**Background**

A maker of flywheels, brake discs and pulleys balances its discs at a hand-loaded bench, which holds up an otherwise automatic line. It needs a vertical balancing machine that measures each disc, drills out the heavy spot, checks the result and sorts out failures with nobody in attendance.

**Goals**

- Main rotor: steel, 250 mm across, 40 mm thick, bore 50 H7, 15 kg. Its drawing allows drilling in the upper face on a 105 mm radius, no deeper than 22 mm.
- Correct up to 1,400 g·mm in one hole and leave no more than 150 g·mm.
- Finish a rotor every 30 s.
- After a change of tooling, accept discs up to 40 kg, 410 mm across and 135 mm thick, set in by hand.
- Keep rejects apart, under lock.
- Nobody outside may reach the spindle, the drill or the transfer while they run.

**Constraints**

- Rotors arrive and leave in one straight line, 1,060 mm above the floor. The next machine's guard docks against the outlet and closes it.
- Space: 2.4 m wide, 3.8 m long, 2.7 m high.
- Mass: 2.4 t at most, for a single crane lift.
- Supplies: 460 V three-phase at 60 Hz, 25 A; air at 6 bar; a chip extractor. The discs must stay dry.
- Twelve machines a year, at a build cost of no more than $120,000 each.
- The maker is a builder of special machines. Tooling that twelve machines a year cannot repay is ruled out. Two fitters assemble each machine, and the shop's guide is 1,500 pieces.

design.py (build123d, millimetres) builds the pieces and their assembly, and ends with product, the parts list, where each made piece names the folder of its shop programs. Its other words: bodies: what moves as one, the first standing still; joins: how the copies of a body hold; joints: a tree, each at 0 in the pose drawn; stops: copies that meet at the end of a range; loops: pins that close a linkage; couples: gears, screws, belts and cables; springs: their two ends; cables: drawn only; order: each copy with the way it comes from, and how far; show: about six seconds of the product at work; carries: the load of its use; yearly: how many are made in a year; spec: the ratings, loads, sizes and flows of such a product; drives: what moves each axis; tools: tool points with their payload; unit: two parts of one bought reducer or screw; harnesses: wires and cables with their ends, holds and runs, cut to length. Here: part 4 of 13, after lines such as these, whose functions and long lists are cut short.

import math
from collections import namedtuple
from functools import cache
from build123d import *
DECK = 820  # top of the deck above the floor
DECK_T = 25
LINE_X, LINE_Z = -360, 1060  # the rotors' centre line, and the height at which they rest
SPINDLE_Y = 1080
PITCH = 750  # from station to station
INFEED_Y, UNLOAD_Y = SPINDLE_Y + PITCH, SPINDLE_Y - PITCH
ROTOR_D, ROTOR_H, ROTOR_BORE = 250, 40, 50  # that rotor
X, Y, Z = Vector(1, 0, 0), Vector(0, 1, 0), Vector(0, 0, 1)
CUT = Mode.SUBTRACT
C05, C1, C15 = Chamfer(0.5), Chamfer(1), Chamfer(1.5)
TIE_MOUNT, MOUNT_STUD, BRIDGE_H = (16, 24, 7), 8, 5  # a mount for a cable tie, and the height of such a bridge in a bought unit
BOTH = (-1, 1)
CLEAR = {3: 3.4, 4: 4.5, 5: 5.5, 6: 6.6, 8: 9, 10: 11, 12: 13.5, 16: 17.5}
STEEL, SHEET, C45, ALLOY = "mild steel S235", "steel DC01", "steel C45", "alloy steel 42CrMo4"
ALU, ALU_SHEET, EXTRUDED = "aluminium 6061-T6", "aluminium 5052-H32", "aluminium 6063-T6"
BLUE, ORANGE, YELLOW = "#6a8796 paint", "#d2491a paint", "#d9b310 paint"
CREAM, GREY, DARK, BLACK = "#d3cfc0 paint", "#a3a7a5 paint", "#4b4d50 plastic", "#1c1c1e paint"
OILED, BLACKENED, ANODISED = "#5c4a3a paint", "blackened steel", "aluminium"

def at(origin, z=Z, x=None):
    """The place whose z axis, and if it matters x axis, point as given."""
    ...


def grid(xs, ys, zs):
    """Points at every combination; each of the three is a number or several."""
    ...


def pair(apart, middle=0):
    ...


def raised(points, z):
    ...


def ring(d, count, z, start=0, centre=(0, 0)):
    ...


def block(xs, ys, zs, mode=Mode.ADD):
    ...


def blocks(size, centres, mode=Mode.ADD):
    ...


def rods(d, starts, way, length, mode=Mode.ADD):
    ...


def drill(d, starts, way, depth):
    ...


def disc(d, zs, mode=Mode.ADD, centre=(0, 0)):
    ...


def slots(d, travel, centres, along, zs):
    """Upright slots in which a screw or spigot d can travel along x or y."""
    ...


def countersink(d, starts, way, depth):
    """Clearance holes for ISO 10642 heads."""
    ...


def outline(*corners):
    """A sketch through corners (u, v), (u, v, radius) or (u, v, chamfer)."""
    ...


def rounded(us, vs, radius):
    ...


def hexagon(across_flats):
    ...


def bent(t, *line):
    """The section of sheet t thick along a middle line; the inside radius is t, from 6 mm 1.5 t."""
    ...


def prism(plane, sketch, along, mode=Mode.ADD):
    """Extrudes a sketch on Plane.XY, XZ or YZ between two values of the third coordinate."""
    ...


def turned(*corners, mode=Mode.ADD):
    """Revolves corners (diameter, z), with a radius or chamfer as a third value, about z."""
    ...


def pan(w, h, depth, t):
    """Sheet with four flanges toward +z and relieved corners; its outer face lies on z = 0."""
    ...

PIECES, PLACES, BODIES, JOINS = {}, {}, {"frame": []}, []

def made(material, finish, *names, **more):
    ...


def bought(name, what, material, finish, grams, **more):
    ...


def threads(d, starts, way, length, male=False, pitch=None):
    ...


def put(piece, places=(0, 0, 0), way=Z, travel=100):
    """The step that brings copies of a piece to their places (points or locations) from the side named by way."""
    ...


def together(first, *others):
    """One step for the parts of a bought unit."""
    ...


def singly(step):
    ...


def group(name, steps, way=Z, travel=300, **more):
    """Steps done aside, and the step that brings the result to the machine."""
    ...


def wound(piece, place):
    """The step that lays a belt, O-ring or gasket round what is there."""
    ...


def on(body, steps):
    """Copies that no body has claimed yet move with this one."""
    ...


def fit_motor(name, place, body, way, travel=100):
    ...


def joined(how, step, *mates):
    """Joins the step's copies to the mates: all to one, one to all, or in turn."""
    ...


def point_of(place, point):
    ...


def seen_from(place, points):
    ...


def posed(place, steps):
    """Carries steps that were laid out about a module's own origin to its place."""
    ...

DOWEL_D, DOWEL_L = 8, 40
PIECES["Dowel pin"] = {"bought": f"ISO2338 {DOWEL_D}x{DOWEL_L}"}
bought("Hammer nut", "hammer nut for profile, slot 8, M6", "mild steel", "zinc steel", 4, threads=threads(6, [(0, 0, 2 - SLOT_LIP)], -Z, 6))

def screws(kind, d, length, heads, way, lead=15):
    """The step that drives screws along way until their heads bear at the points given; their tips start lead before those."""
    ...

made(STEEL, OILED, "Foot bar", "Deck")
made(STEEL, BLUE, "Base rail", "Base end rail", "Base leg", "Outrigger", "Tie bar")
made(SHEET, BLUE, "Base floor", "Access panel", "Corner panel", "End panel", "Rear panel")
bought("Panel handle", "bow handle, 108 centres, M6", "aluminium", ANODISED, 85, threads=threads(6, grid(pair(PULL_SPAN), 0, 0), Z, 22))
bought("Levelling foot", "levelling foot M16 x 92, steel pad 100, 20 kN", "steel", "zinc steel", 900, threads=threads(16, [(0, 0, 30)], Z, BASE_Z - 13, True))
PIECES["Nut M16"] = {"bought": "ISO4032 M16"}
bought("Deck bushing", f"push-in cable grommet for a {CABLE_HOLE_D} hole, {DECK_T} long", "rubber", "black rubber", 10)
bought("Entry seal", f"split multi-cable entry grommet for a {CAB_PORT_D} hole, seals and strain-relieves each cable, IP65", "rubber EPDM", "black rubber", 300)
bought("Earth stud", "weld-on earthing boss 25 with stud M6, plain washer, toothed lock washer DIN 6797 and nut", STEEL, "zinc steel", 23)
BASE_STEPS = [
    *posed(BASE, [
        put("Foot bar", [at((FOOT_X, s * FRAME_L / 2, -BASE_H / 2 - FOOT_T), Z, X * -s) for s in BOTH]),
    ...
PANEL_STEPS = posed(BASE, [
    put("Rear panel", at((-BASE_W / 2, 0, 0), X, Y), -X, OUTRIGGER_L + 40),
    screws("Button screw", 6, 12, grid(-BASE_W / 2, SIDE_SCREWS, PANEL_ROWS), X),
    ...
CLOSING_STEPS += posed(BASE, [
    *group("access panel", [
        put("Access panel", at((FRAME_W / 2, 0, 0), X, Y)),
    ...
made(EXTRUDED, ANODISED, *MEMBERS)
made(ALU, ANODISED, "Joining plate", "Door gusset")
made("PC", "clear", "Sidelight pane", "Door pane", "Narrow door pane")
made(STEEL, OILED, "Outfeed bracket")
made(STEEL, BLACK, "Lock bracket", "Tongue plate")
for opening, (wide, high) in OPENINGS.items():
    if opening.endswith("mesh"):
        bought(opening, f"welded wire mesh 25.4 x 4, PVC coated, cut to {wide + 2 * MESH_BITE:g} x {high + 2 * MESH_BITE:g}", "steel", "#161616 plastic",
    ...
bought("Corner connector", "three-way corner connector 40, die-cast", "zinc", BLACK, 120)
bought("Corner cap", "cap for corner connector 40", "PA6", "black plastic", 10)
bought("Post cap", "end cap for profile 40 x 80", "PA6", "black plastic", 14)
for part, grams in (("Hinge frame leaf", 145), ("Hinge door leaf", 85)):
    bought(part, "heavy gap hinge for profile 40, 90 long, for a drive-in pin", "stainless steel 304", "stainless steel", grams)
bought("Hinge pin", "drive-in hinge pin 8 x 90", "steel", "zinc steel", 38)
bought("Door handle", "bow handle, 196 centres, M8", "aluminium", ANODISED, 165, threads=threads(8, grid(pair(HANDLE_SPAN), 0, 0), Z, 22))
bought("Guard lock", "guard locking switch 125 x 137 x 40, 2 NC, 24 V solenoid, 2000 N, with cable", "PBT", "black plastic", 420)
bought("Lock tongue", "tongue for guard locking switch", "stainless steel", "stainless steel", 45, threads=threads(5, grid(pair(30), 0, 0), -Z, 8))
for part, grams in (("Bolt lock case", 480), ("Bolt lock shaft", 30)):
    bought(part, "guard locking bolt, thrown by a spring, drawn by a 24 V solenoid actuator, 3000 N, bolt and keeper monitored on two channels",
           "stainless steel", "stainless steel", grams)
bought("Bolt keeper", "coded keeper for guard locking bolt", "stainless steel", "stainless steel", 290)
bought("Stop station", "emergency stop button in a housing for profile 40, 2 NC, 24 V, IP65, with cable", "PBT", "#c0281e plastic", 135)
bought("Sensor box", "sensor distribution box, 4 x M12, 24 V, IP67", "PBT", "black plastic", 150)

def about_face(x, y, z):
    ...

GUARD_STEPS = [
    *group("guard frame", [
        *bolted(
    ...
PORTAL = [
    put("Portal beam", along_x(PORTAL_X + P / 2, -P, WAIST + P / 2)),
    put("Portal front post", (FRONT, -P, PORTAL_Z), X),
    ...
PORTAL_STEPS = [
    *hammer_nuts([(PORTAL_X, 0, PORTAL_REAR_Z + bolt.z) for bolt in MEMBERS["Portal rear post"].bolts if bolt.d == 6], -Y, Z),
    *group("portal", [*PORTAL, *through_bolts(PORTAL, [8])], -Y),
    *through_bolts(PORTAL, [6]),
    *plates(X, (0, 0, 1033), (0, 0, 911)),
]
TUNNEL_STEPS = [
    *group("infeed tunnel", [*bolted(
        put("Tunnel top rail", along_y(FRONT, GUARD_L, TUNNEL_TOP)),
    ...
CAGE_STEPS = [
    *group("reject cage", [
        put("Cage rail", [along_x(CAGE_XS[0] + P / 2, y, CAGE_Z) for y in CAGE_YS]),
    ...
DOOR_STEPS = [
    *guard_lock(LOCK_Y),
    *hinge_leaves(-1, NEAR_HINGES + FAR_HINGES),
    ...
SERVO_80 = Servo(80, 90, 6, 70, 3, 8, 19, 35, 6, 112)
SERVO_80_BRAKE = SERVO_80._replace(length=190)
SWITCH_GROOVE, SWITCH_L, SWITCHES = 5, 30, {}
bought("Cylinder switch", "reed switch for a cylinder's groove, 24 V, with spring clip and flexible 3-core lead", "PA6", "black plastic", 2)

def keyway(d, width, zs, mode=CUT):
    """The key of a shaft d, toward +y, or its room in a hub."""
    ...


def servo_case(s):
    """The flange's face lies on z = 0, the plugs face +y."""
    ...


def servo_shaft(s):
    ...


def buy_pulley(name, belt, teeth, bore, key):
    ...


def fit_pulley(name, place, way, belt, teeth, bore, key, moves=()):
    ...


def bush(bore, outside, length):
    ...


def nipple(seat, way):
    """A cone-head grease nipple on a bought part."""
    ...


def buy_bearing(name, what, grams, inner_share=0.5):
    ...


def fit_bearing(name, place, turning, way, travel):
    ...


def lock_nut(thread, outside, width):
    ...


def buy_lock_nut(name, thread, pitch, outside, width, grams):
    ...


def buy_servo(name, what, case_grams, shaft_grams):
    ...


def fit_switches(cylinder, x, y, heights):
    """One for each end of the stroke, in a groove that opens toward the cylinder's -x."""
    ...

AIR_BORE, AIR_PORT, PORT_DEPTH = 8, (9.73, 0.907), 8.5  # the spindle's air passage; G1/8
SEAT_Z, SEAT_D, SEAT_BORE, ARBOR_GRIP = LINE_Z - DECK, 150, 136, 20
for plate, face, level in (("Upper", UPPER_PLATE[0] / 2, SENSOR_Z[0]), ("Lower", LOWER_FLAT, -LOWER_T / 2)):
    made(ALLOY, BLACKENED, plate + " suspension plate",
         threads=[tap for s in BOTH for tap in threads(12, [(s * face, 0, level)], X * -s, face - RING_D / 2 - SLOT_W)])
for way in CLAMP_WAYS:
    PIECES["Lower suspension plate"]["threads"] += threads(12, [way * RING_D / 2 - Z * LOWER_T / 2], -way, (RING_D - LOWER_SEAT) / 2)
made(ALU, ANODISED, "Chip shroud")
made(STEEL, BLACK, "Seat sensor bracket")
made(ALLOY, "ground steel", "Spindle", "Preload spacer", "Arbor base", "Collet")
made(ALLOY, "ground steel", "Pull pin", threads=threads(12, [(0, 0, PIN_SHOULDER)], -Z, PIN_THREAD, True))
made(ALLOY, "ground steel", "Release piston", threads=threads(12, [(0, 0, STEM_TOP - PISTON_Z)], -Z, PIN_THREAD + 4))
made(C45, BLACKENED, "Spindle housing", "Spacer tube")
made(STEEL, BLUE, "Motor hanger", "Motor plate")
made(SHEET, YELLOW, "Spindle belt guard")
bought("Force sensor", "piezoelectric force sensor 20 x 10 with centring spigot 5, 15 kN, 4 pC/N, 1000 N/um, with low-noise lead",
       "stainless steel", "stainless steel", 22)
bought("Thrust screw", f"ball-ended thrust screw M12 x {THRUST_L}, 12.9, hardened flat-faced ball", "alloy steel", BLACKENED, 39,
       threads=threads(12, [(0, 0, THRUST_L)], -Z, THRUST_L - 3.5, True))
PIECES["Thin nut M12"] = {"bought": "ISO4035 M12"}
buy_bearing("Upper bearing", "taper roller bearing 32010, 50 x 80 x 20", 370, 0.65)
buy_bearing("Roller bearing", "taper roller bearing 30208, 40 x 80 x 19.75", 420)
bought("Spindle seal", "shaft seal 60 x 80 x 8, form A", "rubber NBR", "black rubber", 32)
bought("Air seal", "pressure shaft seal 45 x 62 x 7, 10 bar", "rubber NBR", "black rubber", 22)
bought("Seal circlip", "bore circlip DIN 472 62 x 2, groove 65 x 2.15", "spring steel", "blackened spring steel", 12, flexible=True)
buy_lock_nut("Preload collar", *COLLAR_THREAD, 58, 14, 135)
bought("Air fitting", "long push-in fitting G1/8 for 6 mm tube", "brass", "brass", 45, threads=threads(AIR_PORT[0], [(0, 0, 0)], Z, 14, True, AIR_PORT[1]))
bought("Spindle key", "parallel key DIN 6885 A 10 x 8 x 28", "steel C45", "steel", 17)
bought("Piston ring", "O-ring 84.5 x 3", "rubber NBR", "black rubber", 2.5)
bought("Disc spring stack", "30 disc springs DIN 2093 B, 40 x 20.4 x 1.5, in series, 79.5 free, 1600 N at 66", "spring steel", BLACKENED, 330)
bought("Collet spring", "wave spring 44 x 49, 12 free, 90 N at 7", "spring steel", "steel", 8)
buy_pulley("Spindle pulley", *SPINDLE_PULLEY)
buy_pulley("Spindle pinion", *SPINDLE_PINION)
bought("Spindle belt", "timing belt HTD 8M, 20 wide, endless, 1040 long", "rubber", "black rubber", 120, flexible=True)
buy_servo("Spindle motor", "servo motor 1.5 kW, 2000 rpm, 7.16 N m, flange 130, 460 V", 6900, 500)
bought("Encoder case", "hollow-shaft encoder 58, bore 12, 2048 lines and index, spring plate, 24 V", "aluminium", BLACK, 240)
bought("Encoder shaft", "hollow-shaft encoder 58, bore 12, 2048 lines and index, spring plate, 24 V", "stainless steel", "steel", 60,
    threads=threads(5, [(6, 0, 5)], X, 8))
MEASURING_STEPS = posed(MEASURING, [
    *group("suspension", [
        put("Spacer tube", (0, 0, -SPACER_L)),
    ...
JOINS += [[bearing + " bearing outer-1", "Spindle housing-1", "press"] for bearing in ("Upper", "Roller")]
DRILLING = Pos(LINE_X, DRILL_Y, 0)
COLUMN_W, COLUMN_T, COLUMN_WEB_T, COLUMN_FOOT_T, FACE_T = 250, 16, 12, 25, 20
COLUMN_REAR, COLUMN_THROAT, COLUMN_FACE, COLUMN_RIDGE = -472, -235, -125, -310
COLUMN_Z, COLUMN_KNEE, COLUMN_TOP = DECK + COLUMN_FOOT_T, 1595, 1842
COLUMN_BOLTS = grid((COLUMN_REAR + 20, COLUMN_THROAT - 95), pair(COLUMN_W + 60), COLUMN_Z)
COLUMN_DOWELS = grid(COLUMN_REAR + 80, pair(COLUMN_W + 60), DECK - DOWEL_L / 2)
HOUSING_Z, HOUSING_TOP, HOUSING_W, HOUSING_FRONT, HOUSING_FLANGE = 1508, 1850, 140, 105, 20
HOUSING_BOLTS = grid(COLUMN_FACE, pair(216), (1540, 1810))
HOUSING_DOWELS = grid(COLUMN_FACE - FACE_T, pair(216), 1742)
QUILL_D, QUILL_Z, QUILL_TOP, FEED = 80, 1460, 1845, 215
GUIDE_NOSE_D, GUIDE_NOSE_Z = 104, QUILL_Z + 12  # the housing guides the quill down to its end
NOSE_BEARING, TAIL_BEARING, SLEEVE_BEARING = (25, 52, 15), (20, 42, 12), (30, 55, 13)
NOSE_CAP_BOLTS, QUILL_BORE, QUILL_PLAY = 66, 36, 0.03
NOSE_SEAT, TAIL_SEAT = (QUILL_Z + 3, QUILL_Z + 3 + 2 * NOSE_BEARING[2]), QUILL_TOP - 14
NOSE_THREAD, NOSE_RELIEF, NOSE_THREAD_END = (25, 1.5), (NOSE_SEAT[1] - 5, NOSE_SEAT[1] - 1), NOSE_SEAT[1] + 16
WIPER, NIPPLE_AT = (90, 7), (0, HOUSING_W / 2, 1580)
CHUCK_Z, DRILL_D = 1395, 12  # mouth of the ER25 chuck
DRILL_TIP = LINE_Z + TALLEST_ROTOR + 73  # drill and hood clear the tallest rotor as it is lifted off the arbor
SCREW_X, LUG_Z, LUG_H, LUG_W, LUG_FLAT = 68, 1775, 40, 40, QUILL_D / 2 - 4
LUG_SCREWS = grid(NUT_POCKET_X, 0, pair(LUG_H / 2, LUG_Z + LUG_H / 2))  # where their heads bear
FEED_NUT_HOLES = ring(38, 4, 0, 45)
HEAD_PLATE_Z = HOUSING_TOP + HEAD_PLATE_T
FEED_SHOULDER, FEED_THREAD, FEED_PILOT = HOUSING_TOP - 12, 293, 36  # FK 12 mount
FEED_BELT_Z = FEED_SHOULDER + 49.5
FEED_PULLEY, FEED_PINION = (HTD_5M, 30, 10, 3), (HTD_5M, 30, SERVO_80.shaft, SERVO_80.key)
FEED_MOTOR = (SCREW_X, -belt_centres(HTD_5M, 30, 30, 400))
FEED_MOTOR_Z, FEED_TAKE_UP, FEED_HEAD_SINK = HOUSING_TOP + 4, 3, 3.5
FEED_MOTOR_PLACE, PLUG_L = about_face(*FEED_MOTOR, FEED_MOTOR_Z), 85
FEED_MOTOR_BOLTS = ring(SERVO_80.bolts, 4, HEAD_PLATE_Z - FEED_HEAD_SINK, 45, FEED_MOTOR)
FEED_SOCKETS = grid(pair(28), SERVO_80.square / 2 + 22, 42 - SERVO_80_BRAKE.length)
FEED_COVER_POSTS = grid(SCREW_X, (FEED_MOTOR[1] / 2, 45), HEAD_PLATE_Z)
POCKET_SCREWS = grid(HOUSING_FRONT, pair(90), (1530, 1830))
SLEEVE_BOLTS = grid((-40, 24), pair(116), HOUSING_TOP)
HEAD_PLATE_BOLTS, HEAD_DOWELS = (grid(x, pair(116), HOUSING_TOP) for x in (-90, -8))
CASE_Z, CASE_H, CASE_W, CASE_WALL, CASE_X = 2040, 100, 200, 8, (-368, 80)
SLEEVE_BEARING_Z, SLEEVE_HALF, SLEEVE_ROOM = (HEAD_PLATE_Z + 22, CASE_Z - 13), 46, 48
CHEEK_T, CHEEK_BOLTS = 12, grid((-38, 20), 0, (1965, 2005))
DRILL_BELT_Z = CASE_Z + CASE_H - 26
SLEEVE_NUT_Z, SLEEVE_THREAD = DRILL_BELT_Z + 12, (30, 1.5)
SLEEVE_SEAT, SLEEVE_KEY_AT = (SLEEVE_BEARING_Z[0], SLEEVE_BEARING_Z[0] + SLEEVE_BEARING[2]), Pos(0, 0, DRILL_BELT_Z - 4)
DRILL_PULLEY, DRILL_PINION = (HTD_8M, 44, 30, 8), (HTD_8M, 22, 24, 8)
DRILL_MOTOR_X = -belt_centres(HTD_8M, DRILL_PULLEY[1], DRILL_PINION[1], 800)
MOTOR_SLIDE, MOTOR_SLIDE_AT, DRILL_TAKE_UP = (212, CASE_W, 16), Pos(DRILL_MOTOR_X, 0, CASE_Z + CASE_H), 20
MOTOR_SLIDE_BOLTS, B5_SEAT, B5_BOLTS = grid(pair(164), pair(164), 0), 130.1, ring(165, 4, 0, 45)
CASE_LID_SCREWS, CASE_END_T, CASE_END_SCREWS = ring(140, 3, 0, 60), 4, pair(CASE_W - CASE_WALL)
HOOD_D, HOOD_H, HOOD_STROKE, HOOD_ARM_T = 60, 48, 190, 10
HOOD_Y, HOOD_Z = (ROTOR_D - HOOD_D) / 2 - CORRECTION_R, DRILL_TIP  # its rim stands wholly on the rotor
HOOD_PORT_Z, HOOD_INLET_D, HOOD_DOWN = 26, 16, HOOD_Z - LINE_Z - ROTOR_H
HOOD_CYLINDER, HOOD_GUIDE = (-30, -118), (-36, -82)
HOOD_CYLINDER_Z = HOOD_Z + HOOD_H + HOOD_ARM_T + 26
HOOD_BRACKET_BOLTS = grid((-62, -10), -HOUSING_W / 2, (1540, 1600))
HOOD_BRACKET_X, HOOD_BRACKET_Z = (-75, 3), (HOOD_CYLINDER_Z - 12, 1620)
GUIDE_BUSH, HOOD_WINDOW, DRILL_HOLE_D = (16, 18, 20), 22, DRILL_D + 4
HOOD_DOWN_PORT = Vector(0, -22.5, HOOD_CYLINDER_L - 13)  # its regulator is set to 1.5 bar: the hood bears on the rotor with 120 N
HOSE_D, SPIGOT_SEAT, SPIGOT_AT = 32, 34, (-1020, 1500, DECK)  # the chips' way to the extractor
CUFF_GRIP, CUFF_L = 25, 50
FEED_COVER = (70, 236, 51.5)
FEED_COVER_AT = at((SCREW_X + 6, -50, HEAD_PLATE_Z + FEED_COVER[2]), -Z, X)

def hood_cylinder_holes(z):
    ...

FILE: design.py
def make_hood_arm():
    x, y = HOOD_CYLINDER
    with BuildPart() as arm:
        prism(Plane.XY, outline((42, 42, 30), (-50, 42, 30), (-50, y - 18, 10), (x + 20, y - 18, 10), (42, -30, 30)), (0, HOOD_ARM_T))
        disc(DRILL_HOLE_D, (0, HOOD_ARM_T), CUT)
        disc(10.2, (0, HOOD_ARM_T), CUT, HOOD_CYLINDER)
        disc(CLEAR[6], (0, HOOD_ARM_T), CUT, HOOD_GUIDE)
    return arm.part


def make_chip_hood():
    """Lands on the standing rotor, whatever its height, and is roofed by its arm; the air sweeps from the inlet across the cut to the stub."""
    with BuildPart() as hood:
        add(bush(HOOD_D - 8, HOOD_D, HOOD_H))
        drill(HOSE_D, [(0, 0, HOOD_PORT_Z)], -X, HOOD_D)
        drill(HOOD_INLET_D, [(0, 0, 12)], X, HOOD_D)
    return hood.part


def make_hood_stub():
    return bush(HOSE_D - 4, HOSE_D, 40)


def make_extractor_spigot():
    """Passes through the deck: the hood's hose above, the extractor's below."""
    seat, bore = SPIGOT_SEAT + 0.07, 25
    with BuildPart() as spigot:
        turned((bore, -60), (HOSE_D, -60, C15), (HOSE_D, -DECK_T), (seat, 3 - DECK_T), (seat, 0), (40, 0), (40, 4), (HOSE_D, 4), (HOSE_D, 36, C15), (bore, 36))
    return spigot.part


def make_hose_cuff():
    """Its clip squeezes the lower half onto a stub; the spiral hose is screwed into the upper half."""
    with BuildPart() as cuff:
        turned((HOSE_D - 0.6, 0, C1), (HOSE_D + 6, 0), (HOSE_D + 6, CUFF_GRIP - 5), (HOSE_D + 12, CUFF_GRIP - 2), (HOSE_D + 12, CUFF_L, C1), (HOSE_D + 6, CUFF_L),
               (HOSE_D + 6, CUFF_GRIP + 3), (HOSE_D - 0.6, CUFF_GRIP + 3))
        turned((HOSE_D + 5, 6), (HOSE_D + 7.5, 6), (HOSE_D + 7.5, 15), (HOSE_D + 5, 15))  # the clip's band, its worm and the worm's head
        rods(9, [(HOSE_D / 2 + 7, -8, 10.5)], Y, 16)
        prism(Plane.XZ, Pos(HOSE_D / 2 + 7, 10.5) * hexagon(7), (-13, -8))
    return cuff.part


def make_hood_guide_rod():
    with BuildPart() as rod:
        disc(GUIDE_BUSH[0] - 0.05, (0, 480))
        disc(6, (0, 16), CUT)
    return rod.part


made(STEEL, BLUE, "Column side", "Column foot", "Column back", "Column throat", "Column face")
made("cast iron GJL-300", "#2b2b30 paint", "Quill housing")
made(ALLOY, "ground steel", "Quill", "Drill spindle", "Drive sleeve")
made(C45, BLACKENED, "Quill cap", "Feed lug", "Head plate", "Sleeve housing", "Sleeve spacer", "Bearing spacer", "Hood bracket")
made(STEEL, BLACK, "Pocket cover", "Belt case", "Belt case end", "Belt case lid", "Belt case cheek", "Motor slide", "Hood arm", "Chip hood", "Hood stub")
made(SHEET, BLACK, "Feed cover")
made("hardened shaft steel", "ground steel", "Hood guide rod")
made(ALU, ANODISED, "Extractor spigot")
bought("Hose cuff", "cuff for spiral hose 32, with worm-drive hose clip", "rubber NBR", "black rubber", 45)
bought("Guide bush", "wrapped composite bush 16 x 18 x 20", "steel strip with sintered bronze and PTFE lining", "tin-plated steel", 8)
bought("Port regulator", "screw-in air pressure regulator with flow control, G1/8, for 6 mm tube, 1 to 8 bar, reverse flow, lock nut", "brass", "chrome", 35,
       threads=threads(AIR_PORT[0], [(0, 0, 0)], -Z, 6, True, AIR_PORT[1]))
bought("Quill wiper", "rod wiper 80 x 90 x 7, steel case", "rubber NBR", "black rubber", 25)
bought("Grease nipple", "cone-head lubricating nipple M6, 68 long", "zinc steel", "zinc steel", 18, threads=threads(6, [(0, 0, 0)], -Z, 5.5, True))
bought("Cover spacer", "hexagon spacer M5 x 50, male and female", "steel", "zinc steel", 21,
       threads=threads(5, [(0, 0, 0)], -Z, 8, True) + threads(5, [(0, 0, 50)], -Z, 12))
buy_lock_nut("Sleeve lock nut", *SLEEVE_THREAD, 45, 12, 80)
buy_bearing("Nose bearing", "angular contact bearing 7205, 25 x 52 x 15, 40 deg", 130)
buy_bearing("Tail bearing", "deep groove ball bearing 6004-2RS, 20 x 42 x 12", 68)
buy_bearing("Sleeve bearing", "deep groove ball bearing 6006-2RS, 30 x 55 x 13", 116)
buy_bearing("Feed support", "flanged thrust bearing unit for a ball screw, bore 12, flange 44 square, four M4 on 44", 260, 0.16)
buy_lock_nut("Nose lock nut", *NOSE_THREAD, 38, 12, 57)
buy_lock_nut("Feed lock nut", 12, 1, 22, 8, 16)
bought("Drill collet", "ER25 collet 12", "spring steel", "ground steel", 65)
bought("Collet nut", "ER25 clamping nut M32 x 1.5", "steel", BLACKENED, 105, threads=threads(32, [(0, 0, 12)], -Z, 14, pitch=1.5))
bought("Twist drill", "twist drill DIN 338, 12 x 151, HSS-Co", "high-speed steel", "ground steel", 95)
bought("Feed screw", f"ball screw and nut 16 x 5, thread {FEED_THREAD} long, 13.5 kN", "bearing steel", "bright steel", 480,
       threads=threads(16, [(0, 0, 0)], -Z, FEED_THREAD, True, 5) + threads(12, [(0, 0, 40)], -Z, 12, True, 1))
bought("Feed nut", PIECES["Feed screw"]["bought"], "bearing steel", "grey steel", 190, threads=threads(16, [(0, 0, 10)], -Z, 50, pitch=5))
buy_servo("Feed motor", "servo motor 0.75 kW, 3000 rpm, 2.39 N m, flange 80, 460 V, with holding brake", 2900, 360)
PIECES["Feed motor case"]["threads"] = threads(22, FEED_SOCKETS, -Y, 12, True, 1)
bought("Angled plug", "angled round plug for servo cable, M22 x 1 coupling nut", "zinc", "chrome", 150, threads=threads(22, [(0, 0, 0)], -Z, 12, pitch=1))
bought("Drill motor case", "IEC induction motor 90L B5, 1.5 kW, 1720 rpm, 460 V 60 Hz", "aluminium and steel", "#c9b98c paint", 14100)
bought("Drill motor shaft", PIECES["Drill motor case"]["bought"], "steel C45", "steel", 900)
for wheel, sizes in (("Feed pulley", FEED_PULLEY), ("Feed pinion", FEED_PINION), ("Drill pulley", DRILL_PULLEY), ("Drill pinion", DRILL_PINION)):
    buy_pulley(wheel, *sizes)
bought("Feed belt", "timing belt HTD 5M, 15 wide, endless, 400 long", "rubber", "black rubber", 21, flexible=True)
bought("Drill belt", "timing belt HTD 8M, 20 wide, endless, 800 long", "rubber", "black rubber", 92, flexible=True)
bought("Feed key", "parallel key DIN 6885 A 3 x 3 x 16", "steel C45", "steel", 1)
bought("Sleeve key", "parallel key DIN 6885 A 8 x 7 x 25", "steel C45", "steel", 10)
bought("Hood cylinder case", f"ISO air cylinder 32 x {HOOD_STROKE}, magnetic piston, 483 N at 6 bar", "aluminium", "#45474b paint", 720,
    threads=threads(6, grid(pair(32.5), pair(32.5), 0), Z, 16) + threads(AIR_PORT[0], [HOOD_DOWN_PORT], Y, PORT_DEPTH, pitch=AIR_PORT[1]))
bought("Hood cylinder shaft", PIECES["Hood cylinder case"]["bought"], "steel", "chrome", 260, threads=threads(10, [(0, 0, -26)], -Z, 22, True, 1.25))
PIECES["Rod nut"] = {"bought": "ISO4035 M10x1.25"}

COLUMN_SIDES = ("Column side-1", "Column side-2")
COLUMN_STEPS = posed(DRILLING, [
    *group("column", [
        put("Column foot"),
        joined("weld", put("Column side", grid(0, pair(COLUMN_W - COLUMN_T), 0)), "Column foot-1"),
        joined("weld", put("Column throat", (COLUMN_THROAT - 22, 0, COLUMN_Z), Z, 1050), *COLUMN_SIDES),
        joined("weld", put("Column back", way=-X, travel=350), *COLUMN_SIDES),
        joined("weld", put("Column face", way=X), *COLUMN_SIDES),
    ]),
    screws("Cap screw", 16, 45, COLUMN_BOLTS, -Z),
    joined("press", put("Dowel pin", COLUMN_DOWELS), "Deck-1"),
])
HOOD_ARM_Z = HOOD_Z + HOOD_H
DRILL_UNIT = [
    put("Quill housing"),
    *group("quill and feed", [
        *on("quill", [
            put("Quill"),
            *group("drill spindle", [
                joined("press", on("drill spindle", put("Drill spindle")), "Nose bearing inner-1", "Nose bearing inner-2", "Tail bearing inner-1"),
                *[fit_bearing("Nose bearing", (0, 0, NOSE_SEAT[0] + k * NOSE_BEARING[2]), "drill spindle", Z, 660) for k in range(2)],
                on("drill spindle", put("Nose lock nut", (0, 0, NOSE_SEAT[1]), Z, 630)),
            ], -Z, 660),
            put("Quill cap", (0, 0, QUILL_Z), -Z),
            screws("Cap screw", 5, 20, ring(NOSE_CAP_BOLTS, 4, QUILL_Z - 10, 45), Z),
            fit_bearing("Tail bearing", (0, 0, TAIL_SEAT), "drill spindle", Z, 310),
            put("Feed lug", way=X),
            screws("Cap screw", 8, 30, LUG_SCREWS, -X, 50),
        ]),
        together(on("feed screw", put("Feed screw", (SCREW_X, 0, FEED_SHOULDER), Z, 280)), on("quill", put("Feed nut", (SCREW_X, 0, LUG_Z + LUG_H)))),
        on("quill", screws("Cap screw", 5, 20, [(SCREW_X + x, y, LUG_Z + LUG_H + 10) for x, y, _ in FEED_NUT_HOLES], -Z)),
        *group("head plate", [
            put("Head plate"),
            fit_bearing("Feed support", (SCREW_X, 0, FEED_SHOULDER), "feed screw", -Z, 40),
            screws("Cap screw", 4, 12, ring(44, 4, HOUSING_TOP - 5, 45, (SCREW_X, 0)), Z),
        ], Z, 320),
        on("feed screw", put("Feed lock nut", (SCREW_X, 0, FEED_SHOULDER + 31))),
    ], Z, 460),
    screws("Cap screw", 8, 30, [(x, y, HEAD_PLATE_Z) for x, y, _ in HEAD_PLATE_BOLTS], -Z),
    joined("press", put("Quill wiper", (0, 0, GUIDE_NOSE_Z), -Z, 130), "Quill housing-1"),
    put("Grease nipple", at(NIPPLE_AT, Y), Y, 20),
    put("Pocket cover", way=X),
    screws("Button screw", 5, 12, [(x + 3, y, z) for x, y, z in POCKET_SCREWS], -X),
    *group("hood bracket", [
        put("Hood bracket"),
        *[joined("press", put("Guide bush", at((*HOOD_GUIDE, z), Z * -s), Z * s, 30), "Hood bracket-1") for z, s in zip(HOOD_BRACKET_Z, BOTH)],
    ], -Y, 100),
    screws("Cap screw", 8, 30, [(x, y - 15, z) for x, y, z in HOOD_BRACKET_BOLTS], Y),
    fit_motor("Hood cylinder", (*HOOD_CYLINDER, HOOD_CYLINDER_Z), "hood", Z, 60),
    screws("Cap screw", 6, 20, hood_cylinder_holes(HOOD_BRACKET_Z[0]), Z),
    fit_switches("Hood cylinder", -19, 0, (47 + HOOD_STROKE - HOOD_DOWN, 47 + HOOD_STROKE)),
    put("Port regulator", at(HOOD_DOWN_PORT + (*HOOD_CYLINDER, HOOD_CYLINDER_Z), -Y, X), -Y, 20),
    *on("hood", [
        *group("chip hood", [
            put("Hood arm", (0, 0, HOOD_ARM_Z)),
            joined("weld", put("Chip hood", (0, HOOD_Y, HOOD_Z), -Z), "Hood arm-1"),
            joined("weld", put("Hood stub", at((-22, HOOD_Y, HOOD_Z + HOOD_PORT_Z), -X), -X), "Chip hood-1"),
            put("Hood guide rod", (*HOOD_GUIDE, HOOD_ARM_Z + HOOD_ARM_T)),
            screws("Cap screw", 6, 20, [(*HOOD_GUIDE, HOOD_ARM_Z)], Z),
        ], -Z, 460),
        put("Rod nut", at((*HOOD_CYLINDER, HOOD_ARM_Z), -Z), -Z, 30),
    ]),
    fit_motor("Feed motor", FEED_MOTOR_PLACE, "feed motor", -Z, 60),
    screws("Cap screw", 6, 20, FEED_MOTOR_BOLTS, -Z),
    put("Nut M6", [at(point, -Z) for point in raised(FEED_MOTOR_BOLTS, FEED_MOTOR_Z - SERVO_80.flange)], -Z, SERVO_80_BRAKE.length),
    *posed(FEED_MOTOR_PLACE, [put("Angled plug", at(socket, Y, -X) * Rot(Z=12), Y, 20) for socket in FEED_SOCKETS]),
    *on("feed motor", fit_pulley("Feed pinion", at((*FEED_MOTOR, FEED_BELT_Z), -Z, X), -Z, *FEED_PINION)),
    on("feed screw", put("Feed key", (SCREW_X, 0, FEED_BELT_Z + 2), Y, 15)),
    *on("feed screw", fit_pulley("Feed pulley", Pos(SCREW_X, 0, FEED_BELT_Z), Z, *FEED_PULLEY)),
    wound("Feed belt", at((SCREW_X, 0, FEED_BELT_Z), Z, -Y)),
    *group("drive sleeve", [
        joined("press", on("drive sleeve", put("Drive sleeve")), "Sleeve bearing inner-1"),
        fit_bearing("Sleeve bearing", (0, 0, SLEEVE_BEARING_Z[0]), "drive sleeve", Z, 270),
        on("drive sleeve", put("Bearing spacer", (0, 0, SLEEVE_SEAT[1]), Z, 260)),
        joined("press", put("Sleeve housing", travel=290), "Sleeve bearing outer-2"),
        fit_bearing("Sleeve bearing", (0, 0, SLEEVE_BEARING_Z[1]), "drive sleeve", Z, 130),
        *on("drive sleeve", [put("Sleeve spacer", (0, 0, CASE_Z)), put("Sleeve key", SLEEVE_KEY_AT, Y, 20)]),
    ]),
    screws("Cap screw", 8, 45, [(x, y, HEAD_PLATE_Z + 14) for x, y, _ in SLEEVE_BOLTS], -Z),
    joined("press", put("Dowel pin", raised(HEAD_DOWELS, HEAD_PLATE_Z + 14 - DOWEL_L), Z, 220), "Quill housing-1"),
    put("Cover spacer", FEED_COVER_POSTS),
    put("Feed cover", FEED_COVER_AT),
    screws("Button screw", 5, 12, [(x, y, z + FEED_COVER[2]) for x, y, z in FEED_COVER_POSTS], -Z),
    *group("belt case", [
        put("Belt case"),
        joined("weld", put("Belt case cheek", grid(0, pair(2 * SLEEVE_HALF + CHEEK_T), 0), -Z), "Belt case-1"),
    ]),
    *[screws("Cap screw", 10, 25, [(x, s * (SLEEVE_HALF + CHEEK_T), z) for x, _, z in CHEEK_BOLTS], Y * -s) for s in BOTH],
    *on("drive sleeve", fit_pulley("Drill pulley", at((0, 0, DRILL_BELT_Z), -Z, -X), -Z, *DRILL_PULLEY)),
    on("drive sleeve", put("Sleeve lock nut", (0, 0, SLEEVE_NUT_Z), Z, 30)),

    *group("drill motor", [
        *posed(MOTOR_SLIDE_AT, [
            put("Motor slide"),
            fit_motor("Drill motor", at((0, 0, MOTOR_SLIDE[2]), -Z, -X), "drill motor", Z),
            *singly(screws("Cap screw", 10, 25, raised(B5_BOLTS, MOTOR_SLIDE[2] + 11), -Z, 4)),
        ]),
        *on("drill motor", fit_pulley("Drill pinion", Pos(DRILL_MOTOR_X, 0, DRILL_BELT_Z), -Z, *DRILL_PINION)),
    ]),
    wound("Drill belt", at((0, 0, DRILL_BELT_Z), Z, -X)),
    screws("Cap screw", 8, 30, seen_from(MOTOR_SLIDE_AT, raised(MOTOR_SLIDE_BOLTS, MOTOR_SLIDE[2])), -Z),
    *[step for s, x in zip(BOTH, CASE_X) for step in (
        put("Belt case end", (x + s * CASE_END_T / 2, 0, CASE_Z + CASE_H / 2), X * s, 30),
        screws("Cap screw", 4, 12, grid(x + s * CASE_END_T, CASE_END_SCREWS, CASE_Z + CASE_H / 2), X * -s))],
    put("Belt case lid", (0, 0, CASE_Z + CASE_H)),
    screws("Button screw", 5, 12, raised(CASE_LID_SCREWS, CASE_Z + CASE_H + 3), -Z),
    *on("drill spindle", [
        put("Drill collet", (0, 0, CHUCK_Z), -Z, 40),
        put("Collet nut", (0, 0, CHUCK_Z), -Z, 30),
        joined("clamp", put("Twist drill", (0, 0, DRILL_TIP), -Z, 180), "Drill collet-1"),
    ]),
]
DRILL_STEPS = posed(DRILLING, [
    *group("drill unit", DRILL_UNIT, X, 600),
    *singly(screws("Cap screw", 12, 35, [(x + HOUSING_FLANGE, y, z) for x, y, z in HOUSING_BOLTS], -X, 4)),
    *singly(joined("press", put("Dowel pin", [at(point, X) for point in HOUSING_DOWELS], X, DOWEL_L + 4), "Column face-1")),
])
PANEL_STEPS += [
    joined("press", put("Extractor spigot", SPIGOT_AT), "Deck-1"),
    joined("clamp", put("Hose cuff", Vector(SPIGOT_AT) + Z * (36 - CUFF_GRIP), Z, 40), "Extractor spigot-1"),
    on("hood", joined("clamp", put("Hose cuff", at(point_of(PLACES["Hood stub-1"], (0, 0, 40 - CUFF_GRIP)), -X, Y), -X, 40), "Hood stub-1")),
]
JOINS += [[f"{bearing} bearing outer-{k}", "Quill-1", "press"] for bearing, k in (("Nose", 1), ("Nose", 2), ("Tail", 1))]


# ---------------------------------------------------------------- walking beam: x from the rotors' line, z from the deck

TRANSFER = Pos(LINE_X, 0, DECK)
OVERRUN = 5
WAY_X, WAY_Y, WAY_L, WAY_PITCH, WAY_H = 165, 632, 1140, 60, 17.5  # profile rails, size 20
WAY_HOLES = [WAY_PITCH * (k + 0.5) for k in range(WAY_L // WAY_PITCH)]
RAIL_SCREWS = grid(pair(2 * WAY_X), [WAY_Y + y for y in WAY_HOLES], WAY_H - 8.5)  # their caps, over which the wipers run, aren't drawn
RAIL_DATUM = ((LINE_X + WAY_X - 20, LINE_X + WAY_X - 10), (WAY_Y, WAY_Y + WAY_L), (0, 3))  # the deck's shoulder for the front rail
RUNNER_Y, RUNNER_H, RUNNER_L = (1446, 1675), 30, 77.5
RUNNER_HOLES = grid(pair(32), pair(36), RUNNER_H)
RUNNERS = grid(pair(2 * WAY_X), RUNNER_Y, 0)
CARRIAGE_Y, CARRIAGE_TIE, CARRIAGE_TOP = (1400, 2070), 70, RUNNER_H + 16
CARRIAGE_SCREWS = [(x + u, y + v, CARRIAGE_TOP - 5.5) for x, y, _ in RUNNERS for u, v, _ in RUNNER_HOLES]
GUIDED = (64, 148, 44)  # a guided cylinder's body, without its stroke
GUIDED_GAP, GUIDED_PLATE, GUIDED_RODS = 12, 16, 110
LIFT, LIFT_Y = 75, 1560
LIFT_TOP = CARRIAGE_TOP + GUIDED[2] + LIFT + GUIDED_GAP + GUIDED_PLATE
BEAM_X, BEAM_W, BEAM_Z, BEAM_END, NEST_L = 100, 30, (SEAT_Z - 60, SEAT_Z - 20), 2050, 220
NEST_SCREWS = pair(60)
LIFT_POST_Y, LIFT_POST_TOP, LIFT_POST_TIGHT, LIFT_BUSH = 1730, SEAT_Z - 2, 0.04, (30, 34, 20)  # two posts take the fork's tilting moment off the cylinders
LIFT_POST_D = LIFT_BUSH[0] - 0.04
LIFT_BUSH_Z = (CARRIAGE_TOP + 4, LIFT_POST_TOP - LIFT - LIFT_BUSH[2] - 3)
LEAD_X, LEAD_Z, LEAD_Y, LEAD_L, LEAD = 250, 50, 600, 880, 25  # ball screw 25 x 25
LEAD_NUT_HOLES = [point for start in (-30, 30) for point in ring(60, 2, 0, start)]
DOG_L = 40
DOG_SCREWS = [(WAY_X + x, CARRIAGE_Y[0] + y, CARRIAGE_TOP) for x, y in ((-18, 8), (18, 8), (0, 30))]
RISER_T, SUPPORT_H = 16, 60
FIXED_BOLTS, FREE_BOLTS = grid(pair(70, LEAD_X), pair(19, LEAD_Y - 17.5), 0), grid(pair(70, LEAD_X), LEAD_Y + LEAD_L + 13, 0)
TRANSFER_MOTOR_Y = LEAD_Y - 128
MOTOR_FOOT_BOLTS = grid(pair(76, LEAD_X), TRANSFER_MOTOR_Y + 30, 0)
SCREW_COVER_Z, SCREW_COVER_T = LEAD_Z + 44, 2
SCREW_COVER_HOLES = [(LEAD_X + 21, TRANSFER_MOTOR_Y + 6, SCREW_COVER_Z), (LEAD_X, LEAD_Y + LEAD_L + 60, 0)]
# A shock absorber at each end takes the loaded carriage at full speed, 55 J with the motor's push; nut, blocks and carriage have room for its whole stroke.
ABSORBER_THREAD, ABSORBER_STROKE, ABSORBER_BODY, ABSORBER_CAP = (20, 1.5), 15, (-76, 4), 6
ABSORBER_TIP = ABSORBER_BODY[1] + ABSORBER_STROKE + ABSORBER_CAP
BUFFER_X, BUFFER_T, BUFFER_H, BUFFER_WING, BUFFER_Z = (-47, 33), 40, 60, 12, (RUNNER_H + CARRIAGE_TOP) / 2
BUFFERS = [at((WAY_X, CARRIAGE_Y[0] - PITCH - OVERRUN - ABSORBER_TIP, 0), Z, X), about_face(WAY_X, CARRIAGE_Y[1] + OVERRUN + ABSORBER_TIP, 0)]
BUFFER_BOLTS = grid(pair(42), pair(BUFFER_T / 2, -BUFFER_T / 2), 0)
OVERTRAVEL_SENSOR = Vector(-GUIDED[0] / 2 - 1, ABSORBER_TIP + OVERRUN / 2, BUFFER_Z)  # sees the carriage's side once it has passed a station
COVER, COVER_AT, COVER_T = (400, 490, 25), (100, 355, 138), 3
COVER_LEGS = grid((-80, 95, 280), 130, 0) + grid((-80, 95), 580, 0)
NEST_BOLTS, PART_SENSOR_X = ring(90, 3, 0, 90, (0, UNLOAD_Y)), -48
# Links in its two runs; turn is 1 if the moving run lies above the fixed one; gauge is that of the moving end's screws.
Chain = namedtuple("Chain", "width fixed moving turn gauge")
CHAIN_H, CHAIN_R, CHAIN_PITCH = 31, 75, 42
LIFT_CHAIN, LIFT_CHAIN_AT = Chain(30, 9, 1, 1, 10), at((-216, 1690, CHAIN_H / 2), Z, -Y)
TOW_ARM_Y, TOW_ARM_T = (1925, 2035), 3
TOW_ARMS = [Pos(), about_face(0, 3800, 0)]  # the second one holds the front cylinder's tubes clear of guide and screw cover
TOW_ARM_SCREWS = grid(pair(20, -WAY_X), sum(TOW_ARM_Y) / 2, CARRIAGE_TOP)
TEES = [Pos(-WAY_X - out, y, CARRIAGE_TOP + 6) * Rot(Z=155) for out, y in ((14, 1815), (4, 1885))]
TEE_ARM, TEE_EAR = 20, (-12, 0, -2)


def guided_holes(z, x=0, y=0):
    return grid(pair(40, x), pair(130, y), z)


LIFT_BOLTS = [point for x in pair(2 * WAY_X) for point in guided_holes(RUNNER_H, x, LIFT_Y)]


def guided_side_holes(stroke):
    return grid(GUIDED[0] / 2, pair(66), (GUIDED[2] + stroke - 20, min(94, stroke - 6)))


def guided_case(name, stroke, upright=True):
    """Bore 50 between two guide bores; its back lies on z = 0."""
    w, h, length = GUIDED[0], GUIDED[1], GUIDED[2] + stroke
    with BuildPart() as case:
        prism(Plane.XY, rounded(w, h, 3), (0, length))
        blocks((2 * SWITCH_GROOVE, SWITCH_GROOVE, 2 * length), grid(pair(w), (-46, -20, 20, 46), length / 2), CUT)  # grooves for the switches
        disc(50, (8, length - 10), CUT)
        disc(52, (0, 3), CUT)
        disc(20.1, (8, length), CUT)
        drill(25.1, grid(0, pair(GUIDED_RODS), 0), Z, length)
        drill(10, guided_holes(0), Z, 22)
        drill(10, guided_side_holes(stroke), -X, 20)
        drill_for_mounts(name + " case-1", MOUNT_STUD + 1)
        rods(14, grid(0, h / 2, (14, length - 14)), Y, 12)  # flow controls on the G1/4 ports
        if upright:
            disc(4, (14, length - 14), centre=(0, h / 2 + 6))  # pilot pipe of the check valve that holds the load when the air is dumped
    return case.part


def guided_shaft(stroke):
    plate = GUIDED[2] + stroke + GUIDED_GAP
    with BuildPart() as slide:
        prism(Plane.XY, rounded(GUIDED[0] - 4, GUIDED[1] - 2, 3), (plate, plate + GUIDED_PLATE))
        rods(25, grid(0, pair(GUIDED_RODS), 10), Z, plate - 10)
        disc(20, (8, plate))
        disc(49.9, (8, GUIDED[2] - 10))
        drill(10, guided_holes(plate), Z, GUIDED_PLATE)
    return slide.part


def buy_guided(name, stroke, upright=True):
    what = f"guided air cylinder 50 x {stroke}, magnetic piston, 1178 N at 6 bar" + ", with piloted check valve" * upright
    bought(name + " case", what, "aluminium", ANODISED, 1100 + 17 * stroke,
        threads=threads(10, guided_holes(0), Z, 22) + threads(10, guided_side_holes(stroke), -X, 20))
    bought(name + " shaft", what, "steel", "steel", 1700 + 10 * stroke, threads=threads(10, guided_holes(GUIDED[2] + stroke + GUIDED_GAP), Z, GUIDED_PLATE))


def guided_switches(name, stroke, y=-46):
    return fit_switches(name, (SWITCH_GROOVE - GUIDED[0]) / 2, y, (21, 21 + stroke))


def make_lift_cylinder_case():
    return guided_case("Lift cylinder", LIFT)


def make_lift_cylinder_shaft():
    return guided_shaft(LIFT)


def rail_section(play=0):
    half = [(10, 0), (10, 4), (7.3, 6.7), (7.3, 10), (10, 12.7), (10, WAY_H)]
    return outline(*[(u + play, v + play * (v == WAY_H)) for u, v in half], *[(-u - play, v + play * (v == WAY_H)) for u, v in reversed(half)])


def profile_rail(length):
    with BuildPart() as rail:
        prism(Plane.XZ, rail_section(), (0, length))
        drill(6, grid(0, WAY_HOLES, 0), Z, WAY_H)
        drill(9.5, grid(0, WAY_HOLES, WAY_H), -Z, 8.5)
    return rail.part


def make_guide_rail():
    return profile_rail(WAY_L)


def make_runner_block():
    with BuildPart() as runner:
        block(44, 50.5, (4.6, RUNNER_H))
        block(43, RUNNER_L, (4.6, RUNNER_H - 1))  # end caps with wipers
        prism(Plane.XZ, rail_section(0.03), 80, CUT)
        drill(5, RUNNER_HOLES, -Z, 6)
        nipple((21.5, 32, 22), X)
    return runner.part


def make_carriage():
    """A U that passes both sides of the spindle."""
    (y0, y1), (inner, outer) = CARRIAGE_Y, pair(GUIDED[0], WAY_X)
    with BuildPart() as plate:
        prism(Plane.XY, rounded(2 * outer, CARRIAGE_Y, 4), (RUNNER_H, CARRIAGE_TOP))
        prism(Plane.XY, rounded(2 * inner, (y0 - 20, y1 - CARRIAGE_TIE), 12), (RUNNER_H, CARRIAGE_TOP), CUT)
        drill(CLEAR[5], CARRIAGE_SCREWS, -Z, 16)
        drill(10, CARRIAGE_SCREWS, Z, 16)
        drill(CLEAR[10], LIFT_BOLTS, Z, 16)
        drill(8, DOG_SCREWS, -Z, 16)
        drill(LIFT_POST_D - LIFT_POST_TIGHT, grid(pair(2 * WAY_X), LIFT_POST_Y, RUNNER_H), Z, 16)
        drill(5, [point for place in TOW_ARMS for point in seen_from(place, TOW_ARM_SCREWS)], -Z, 16)
        drill(4, [point_of(tee, TEE_EAR) for tee in TEES], -Z, 20)
        drill_for_mounts("Carriage-1", 16)
    return plate.part


def chain_pins(chain):
    """From the fixed end's pin, at the origin, toward -x and round the bend."""
    far, rise = -chain.fixed * CHAIN_PITCH, chain.turn * CHAIN_R
    bend = [(far + x, rise - chain.turn * z) for x, z, _ in ring(2 * CHAIN_R, 12, 0, 90)[:7]]
    runs = [(-CHAIN_PITCH * k, 0) for k in range(chain.fixed)] + bend + [(far + CHAIN_PITCH * (k + 1), 2 * rise) for k in range(chain.moving)]
    return [Vector(x, 0, z) for x, z in runs]


def chain_holes(chain, place=Pos(), end=0):
    """Where the screws' heads bear on its fixed (0) or moving (-1) end."""
    return seen_from(place * Pos(chain_pins(chain)[end]), grid(45, pair(chain.gauge if end else chain.width - 20), 3 - CHAIN_H / 2))


def drag_chain(chain):
    pins, half, w = chain_pins(chain), CHAIN_H / 2, chain.width
    links = [at((a + b) / 2, Y, b - a) for a, b in zip(pins, pins[1:])]
    with BuildPart() as carrier:
        with Locations(*links):
            Box(CHAIN_PITCH - 6, CHAIN_H - 1, w - 2)
        rods(CHAIN_H - 0.4, [pin - Y * w / 2 for pin in pins], Y, w)
        for pin in (pins[0], pins[-1]):
            prism(Plane.XZ, Pos(pin.X, pin.Z) * outline((0, -half), (65, -half), (65, -5), (50, 6), (0, 6)), w - 2)
        block(1000, w - 10, 400, CUT)
        for s in BOTH:
            for d, mode in ((12, CUT), (10, Mode.ADD)):
                rods(d, [pin + Y * s * w / 2 for pin in pins], Y * -s, 1.5, mode)
        with Locations(*links):
            with Locations(*grid(0, -chain.turn * half, pair(w))):
                Box(9, 20, 5, mode=CUT)  # where the outer cross bars snap on
            with Locations(*grid(0, pair(CHAIN_H - 4), 0)):
                Box(16, 3, w - 10)  # cross bars
        for pin, foot in ((pins[0], w - 10), (pins[-1], chain.gauge + 10)):
            blocks((40, foot, 3), [pin + (45, 0, 1.5 - half)])
        drill(CLEAR[4], chain_holes(chain), -Z, 3)
        forks = [hole + X * chain.turn * (15 - OVERRUN / 2) for hole in chain_holes(chain, end=-1)]  # the moving end is set along its run, and screwed down
        for holes in (forks, [hole + X * 15 for hole in chain_holes(chain)]) if chain.turn < 0 else (forks,):
            slots(CLEAR[4], 32 + OVERRUN, holes, X, (holes[0].Z - 3, holes[0].Z))
    return carrier.part


def make_lift_chain():
    return drag_chain(LIFT_CHAIN)


def make_tow_arm():
    """Stands on the carriage, and carries the moving end of its drag chain."""
    low, high, web = CARRIAGE_TOP + TOW_ARM_T / 2, 2 * CHAIN_R - TOW_ARM_T / 2, -WAY_X - 30
    with BuildPart() as arm:
        prism(Plane.XZ, bent(TOW_ARM_T, (web + 52, low), (web, low), (web, high), (web - 36, high)), TOW_ARM_Y)
        drill(CLEAR[5], TOW_ARM_SCREWS, Z, TOW_ARM_T)
        drill(4, chain_holes(LIFT_CHAIN, LIFT_CHAIN_AT, -1), -Z, 8)
        drill_for_mounts("Tow arm-1", TOW_ARM_T)
    return arm.part


def make_air_tee():
    """The run lies along y, the branch points to +x."""
    with BuildPart() as tee:
        block((-18, 0), 12, (-6, -2))
        blocks((13, 13, 12), [(0, 0, 0)])
        for d, mode in ((11, Mode.ADD), (6, CUT)):
            rods(d, [(0, -TEE_ARM, 0)], Y, 2 * TEE_ARM, mode)
            rods(d, [(0, 0, 0)], X, TEE_ARM, mode)
        drill(CLEAR[4], [TEE_EAR], -Z, 4)
    return tee.part


def make_nut_dog():
    y0, heel = CARRIAGE_Y[0], WAY_X + 38
    with BuildPart() as dog:
        prism(Plane.XZ, outline((WAY_X - 28, CARRIAGE_TOP), (heel, CARRIAGE_TOP, 6), (heel, LEAD_Z - 31), (LEAD_X + 40, LEAD_Z - 31), (LEAD_X + 40, LEAD_Z + 31),
                                (heel, LEAD_Z + 31), (heel, CARRIAGE_TOP + 20, 6), (WAY_X - 28, CARRIAGE_TOP + 20)), (y0, y0 + DOG_L))
        drill(47, [(LEAD_X, y0, LEAD_Z)], Y, DOG_L)
        drill(6, [(LEAD_X + u, y0, LEAD_Z + v) for u, v, _ in LEAD_NUT_HOLES], Y, 18)
        drill(CLEAR[8], DOG_SCREWS, Z, 20)
    return dog.part


def make_lift_beam():
    with BuildPart() as beam:
        block(BEAM_W, (SPINDLE_Y - NEST_L / 2, BEAM_END), BEAM_Z)
        drill(6, [(0, y + v, BEAM_Z[1]) for y in (SPINDLE_Y, INFEED_Y) for v in NEST_SCREWS], -Z, 20)
    return beam.part


def make_lift_pad():
    with BuildPart() as pad:
        block((BEAM_X + BEAM_W / 2, WAY_X + 30), GUIDED[1] + 2, (0, 16))
        drill(CLEAR[10], guided_holes(0, WAY_X), Z, 16)
    return pad.part


def make_lift_post():
    with BuildPart() as post:
        turned((0, RUNNER_H), (LIFT_POST_D, RUNNER_H, C1), (LIFT_POST_D, LIFT_POST_TOP, C15), (0, LIFT_POST_TOP))
    return post.part


def make_lift_guide():
    """Hangs from a beam's side; both are bored after welding."""
    with BuildPart() as guide:
        block((BEAM_X + BEAM_W / 2, WAY_X + 25), 50, (LIFT_BUSH_Z[0], BEAM_Z[1]))
        disc(LIFT_BUSH[1], (LIFT_BUSH_Z[0], BEAM_Z[1]), CUT, (WAY_X, 0))
    return guide.part


def make_lift_bush():
    return bush(*LIFT_BUSH)


def make_lift_yoke():
    """Ties the two beams together under the conveyor."""
    low = CARRIAGE_TOP + 12
    with BuildPart() as yoke:
        block(2 * BEAM_X + BEAM_W, (BEAM_END - 25, BEAM_END - 5), (low, BEAM_Z[0]))
        prism(Plane.XZ, rounded(2 * BEAM_X - BEAM_W, (low + 45, SEAT_Z), 10), (BEAM_END - 25, BEAM_END), CUT)
    return yoke.part


def make_rotor_nest():
    """Lies on a beam; the rotor's axis is z."""
    with BuildPart() as nest:
        block(pair(BEAM_W, BEAM_X), NEST_L, (0, 18))
        turned((0, 10), (ROTOR_D + 1, 10), (ROTOR_D + 1, 14), (ROTOR_D + 9, 18), (0, 18), mode=CUT)
        countersink(6, grid(BEAM_X, NEST_SCREWS, 10), -Z, 10)
    return nest.part


def make_transfer_screw():
    """Its fixed end's shoulder lies on z = 0, the thread above."""
    with BuildPart() as screw:
        turned((0, -78), (17, -78), (17, -53), (20, -53), (20, 0), (25, 0), (25, LEAD_L), (20, LEAD_L), (20, LEAD_L + 16), (0, LEAD_L + 16))
    return screw.part


def make_transfer_nut():
    with BuildPart() as nut:
        turned((25, -12), (74, -12), (74, 0), (46.98, 0), (46.98, 45), (25, 45))
        blocks((80, 10, 30), grid(0, pair(66), 0), CUT)
        drill(CLEAR[6], LEAD_NUT_HOLES, -Z, 12)
        nipple((-30, 0, -12), -Z)
    return nut.part


def screw_support(length, holes):
    """The screw runs along z; its foot faces +y."""
    foot = LEAD_Z - RISER_T
    with BuildPart() as support:
        prism(Plane.XY, rounded(88, (foot - SUPPORT_H, foot), 2), (0, length))
        disc(30.1, (0, length), CUT)
        drill(CLEAR[8], grid(pair(70), foot, holes), -Y, SUPPORT_H)
        drill(14, grid(pair(70), foot - SUPPORT_H, holes), Y, 8.5)
    return support.part


def make_fixed_support_outer():
    return screw_support(35, pair(19, 17.5))


def make_fixed_support_inner():
    return bush(20, 30, 35)


def make_free_support_outer():
    return screw_support(26, 13)


def make_free_support_inner():
    return bush(20, 30, 14)


def make_transfer_lock_nut():
    return lock_nut(20, 32, 10)


def make_bellows_coupling():
    folds = [(d, 18 + 2.3 * k + dz) for k in range(0, 10, 2) for d, dz in ((40, 0), (48, 2.3))]
    with BuildPart() as coupling:
        turned((SERVO_80.shaft, 0), (49, 0), (49, 18), *folds, (40, 41), (49, 41), (49, 59), (17, 59), (17, 41), (36, 41), (36, 18), (SERVO_80.shaft, 18))
        keyway(SERVO_80.shaft, SERVO_80.key, (0, 18))
    return coupling.part


def make_transfer_motor_case():
    return servo_case(SERVO_80)


def make_transfer_motor_shaft():
    return servo_shaft(SERVO_80)


def make_motor_foot():
    """Carries the motor and the screw's fixed support in line."""
    y = TRANSFER_MOTOR_Y
    with BuildPart() as foot:
        block(pair(96, LEAD_X), (y, LEAD_Y), (0, RISER_T))
        block(pair(96, LEAD_X), (y, y + 12), (0, SCREW_COVER_Z))
        drill(5, SCREW_COVER_HOLES[:1], -Z, 13)
        drill(SERVO_80.spigot, [(LEAD_X, y, LEAD_Z)], Y, 12)
        drill(6, [(u, y, v) for u, v, _ in ring(SERVO_80.bolts, 4, 0, 45, (LEAD_X, LEAD_Z))], Y, 12)
        drill(CLEAR[8], FIXED_BOLTS + MOTOR_FOOT_BOLTS, Z, RISER_T)
    return foot.part


def make_support_riser():
    with BuildPart() as riser:
        block(pair(88, LEAD_X), (LEAD_Y + LEAD_L, LEAD_Y + LEAD_L + 26), (0, RISER_T))
        drill(CLEAR[8], FREE_BOLTS, Z, RISER_T)
    return riser.part


def make_screw_cover():
    """Roofs ball screw and coupling from end to end; the nut's dog passes under its short flange."""
    t, (near, far), (inner, outer) = SCREW_COVER_T, SCREW_COVER_HOLES, pair(92, LEAD_X)
    top, leg = SCREW_COVER_Z + t / 2, far[1] - 18
    with BuildPart() as cover:
        prism(Plane.XZ, bent(t, (inner, top - 11), (inner, top), (outer, top), (outer, LEAD_Z - 20)), (near[1] + 8, leg - 8))
        prism(Plane.YZ, bent(t, (leg - 8, top), (leg, top), (leg, t / 2), (far[1] + 12, t / 2)), pair(60, LEAD_X))
        block(pair(80, LEAD_X), pair(16, near[1]), (SCREW_COVER_Z, SCREW_COVER_Z + t))
        drill(CLEAR[5], [near], Z, t)
        drill(CLEAR[8], [far], Z, t)
    return cover.part


def make_buffer_block():
    """Faces the carriage with y = 0; its wing holds the overtravel sensor."""
    with BuildPart() as stop:
        block(BUFFER_X, (-BUFFER_T, 0), (0, BUFFER_H))
        block((BUFFER_X[0], BUFFER_X[0] + BUFFER_WING), (0, BUFFER_T), (0, BUFFER_H))
        drill(CLEAR[8], BUFFER_BOLTS, Z, BUFFER_H)
        drill(ABSORBER_THREAD[0], [(0, 0, BUFFER_Z)], -Y, BUFFER_T)
        drill(12, [OVERTRAVEL_SENSOR], -X, 2 * BUFFER_WING)  # M12 x 1
    return stop.part


def make_shock_absorber():  # in one piece with its rod and lock nut
    (d, _), (back, front), cap = ABSORBER_THREAD, ABSORBER_BODY, ABSORBER_TIP - ABSORBER_CAP
    with BuildPart() as absorber:
        turned((0, back), (d, back, C1), (d, front, C1), (6, front), (6, cap), (16, cap), (16, ABSORBER_TIP, 1), (0, ABSORBER_TIP))
        prism(Plane.XY, hexagon(27), (-BUFFER_T - 6, -BUFFER_T))
    return absorber.part


def make_nest_foot():
    with BuildPart() as foot:
        disc(110, (0, 12), centre=(0, UNLOAD_Y))
        drill(CLEAR[8], NEST_BOLTS, Z, 12)
    return foot.part


def make_nest_post():
    with BuildPart() as post:
        disc(50, (12, SEAT_Z - 15))
        drill(10, [(0, 0, SEAT_Z - 15)], -Z, 25)
    return post.part


def make_unload_nest():
    with BuildPart() as nest:
        turned((CLEAR[10], -15), (130, -15, C1), (130, 0, C1), (ROTOR_BORE - 1, 0), (ROTOR_BORE - 1, 3), (ROTOR_BORE - 9, 8), (18, 8), (18, -3), (CLEAR[10], -3))
        disc(12, (-15, 0), CUT, (PART_SENSOR_X, 0))  # M12 x 1
    return nest.part


def make_part_sensor():
    """Its face lies on z = 0; it is drawn with its lock nut."""
    with BuildPart() as sensor:
        disc(12, (-45, 0))
        prism(Plane.XY, hexagon(17), (-18, -14))
    return sensor.part


COVER_PLACE = at(COVER_AT, -Z, X)
COVER_HOLES = [point_of(COVER_PLACE.inverse(), leg) for leg in COVER_LEGS]


def make_cover_frame():
    with BuildPart() as frame:
        pan(*COVER, COVER_T)
        prism(Plane.XY, rounded(COVER[0] - 64, COVER[1] - 64, 8), (0, COVER_T), CUT)
        drill(CLEAR[8], COVER_HOLES, -Z, COVER_AT[2])
        drill_for_mounts("Cover frame-1", COVER_T)
    return frame.part
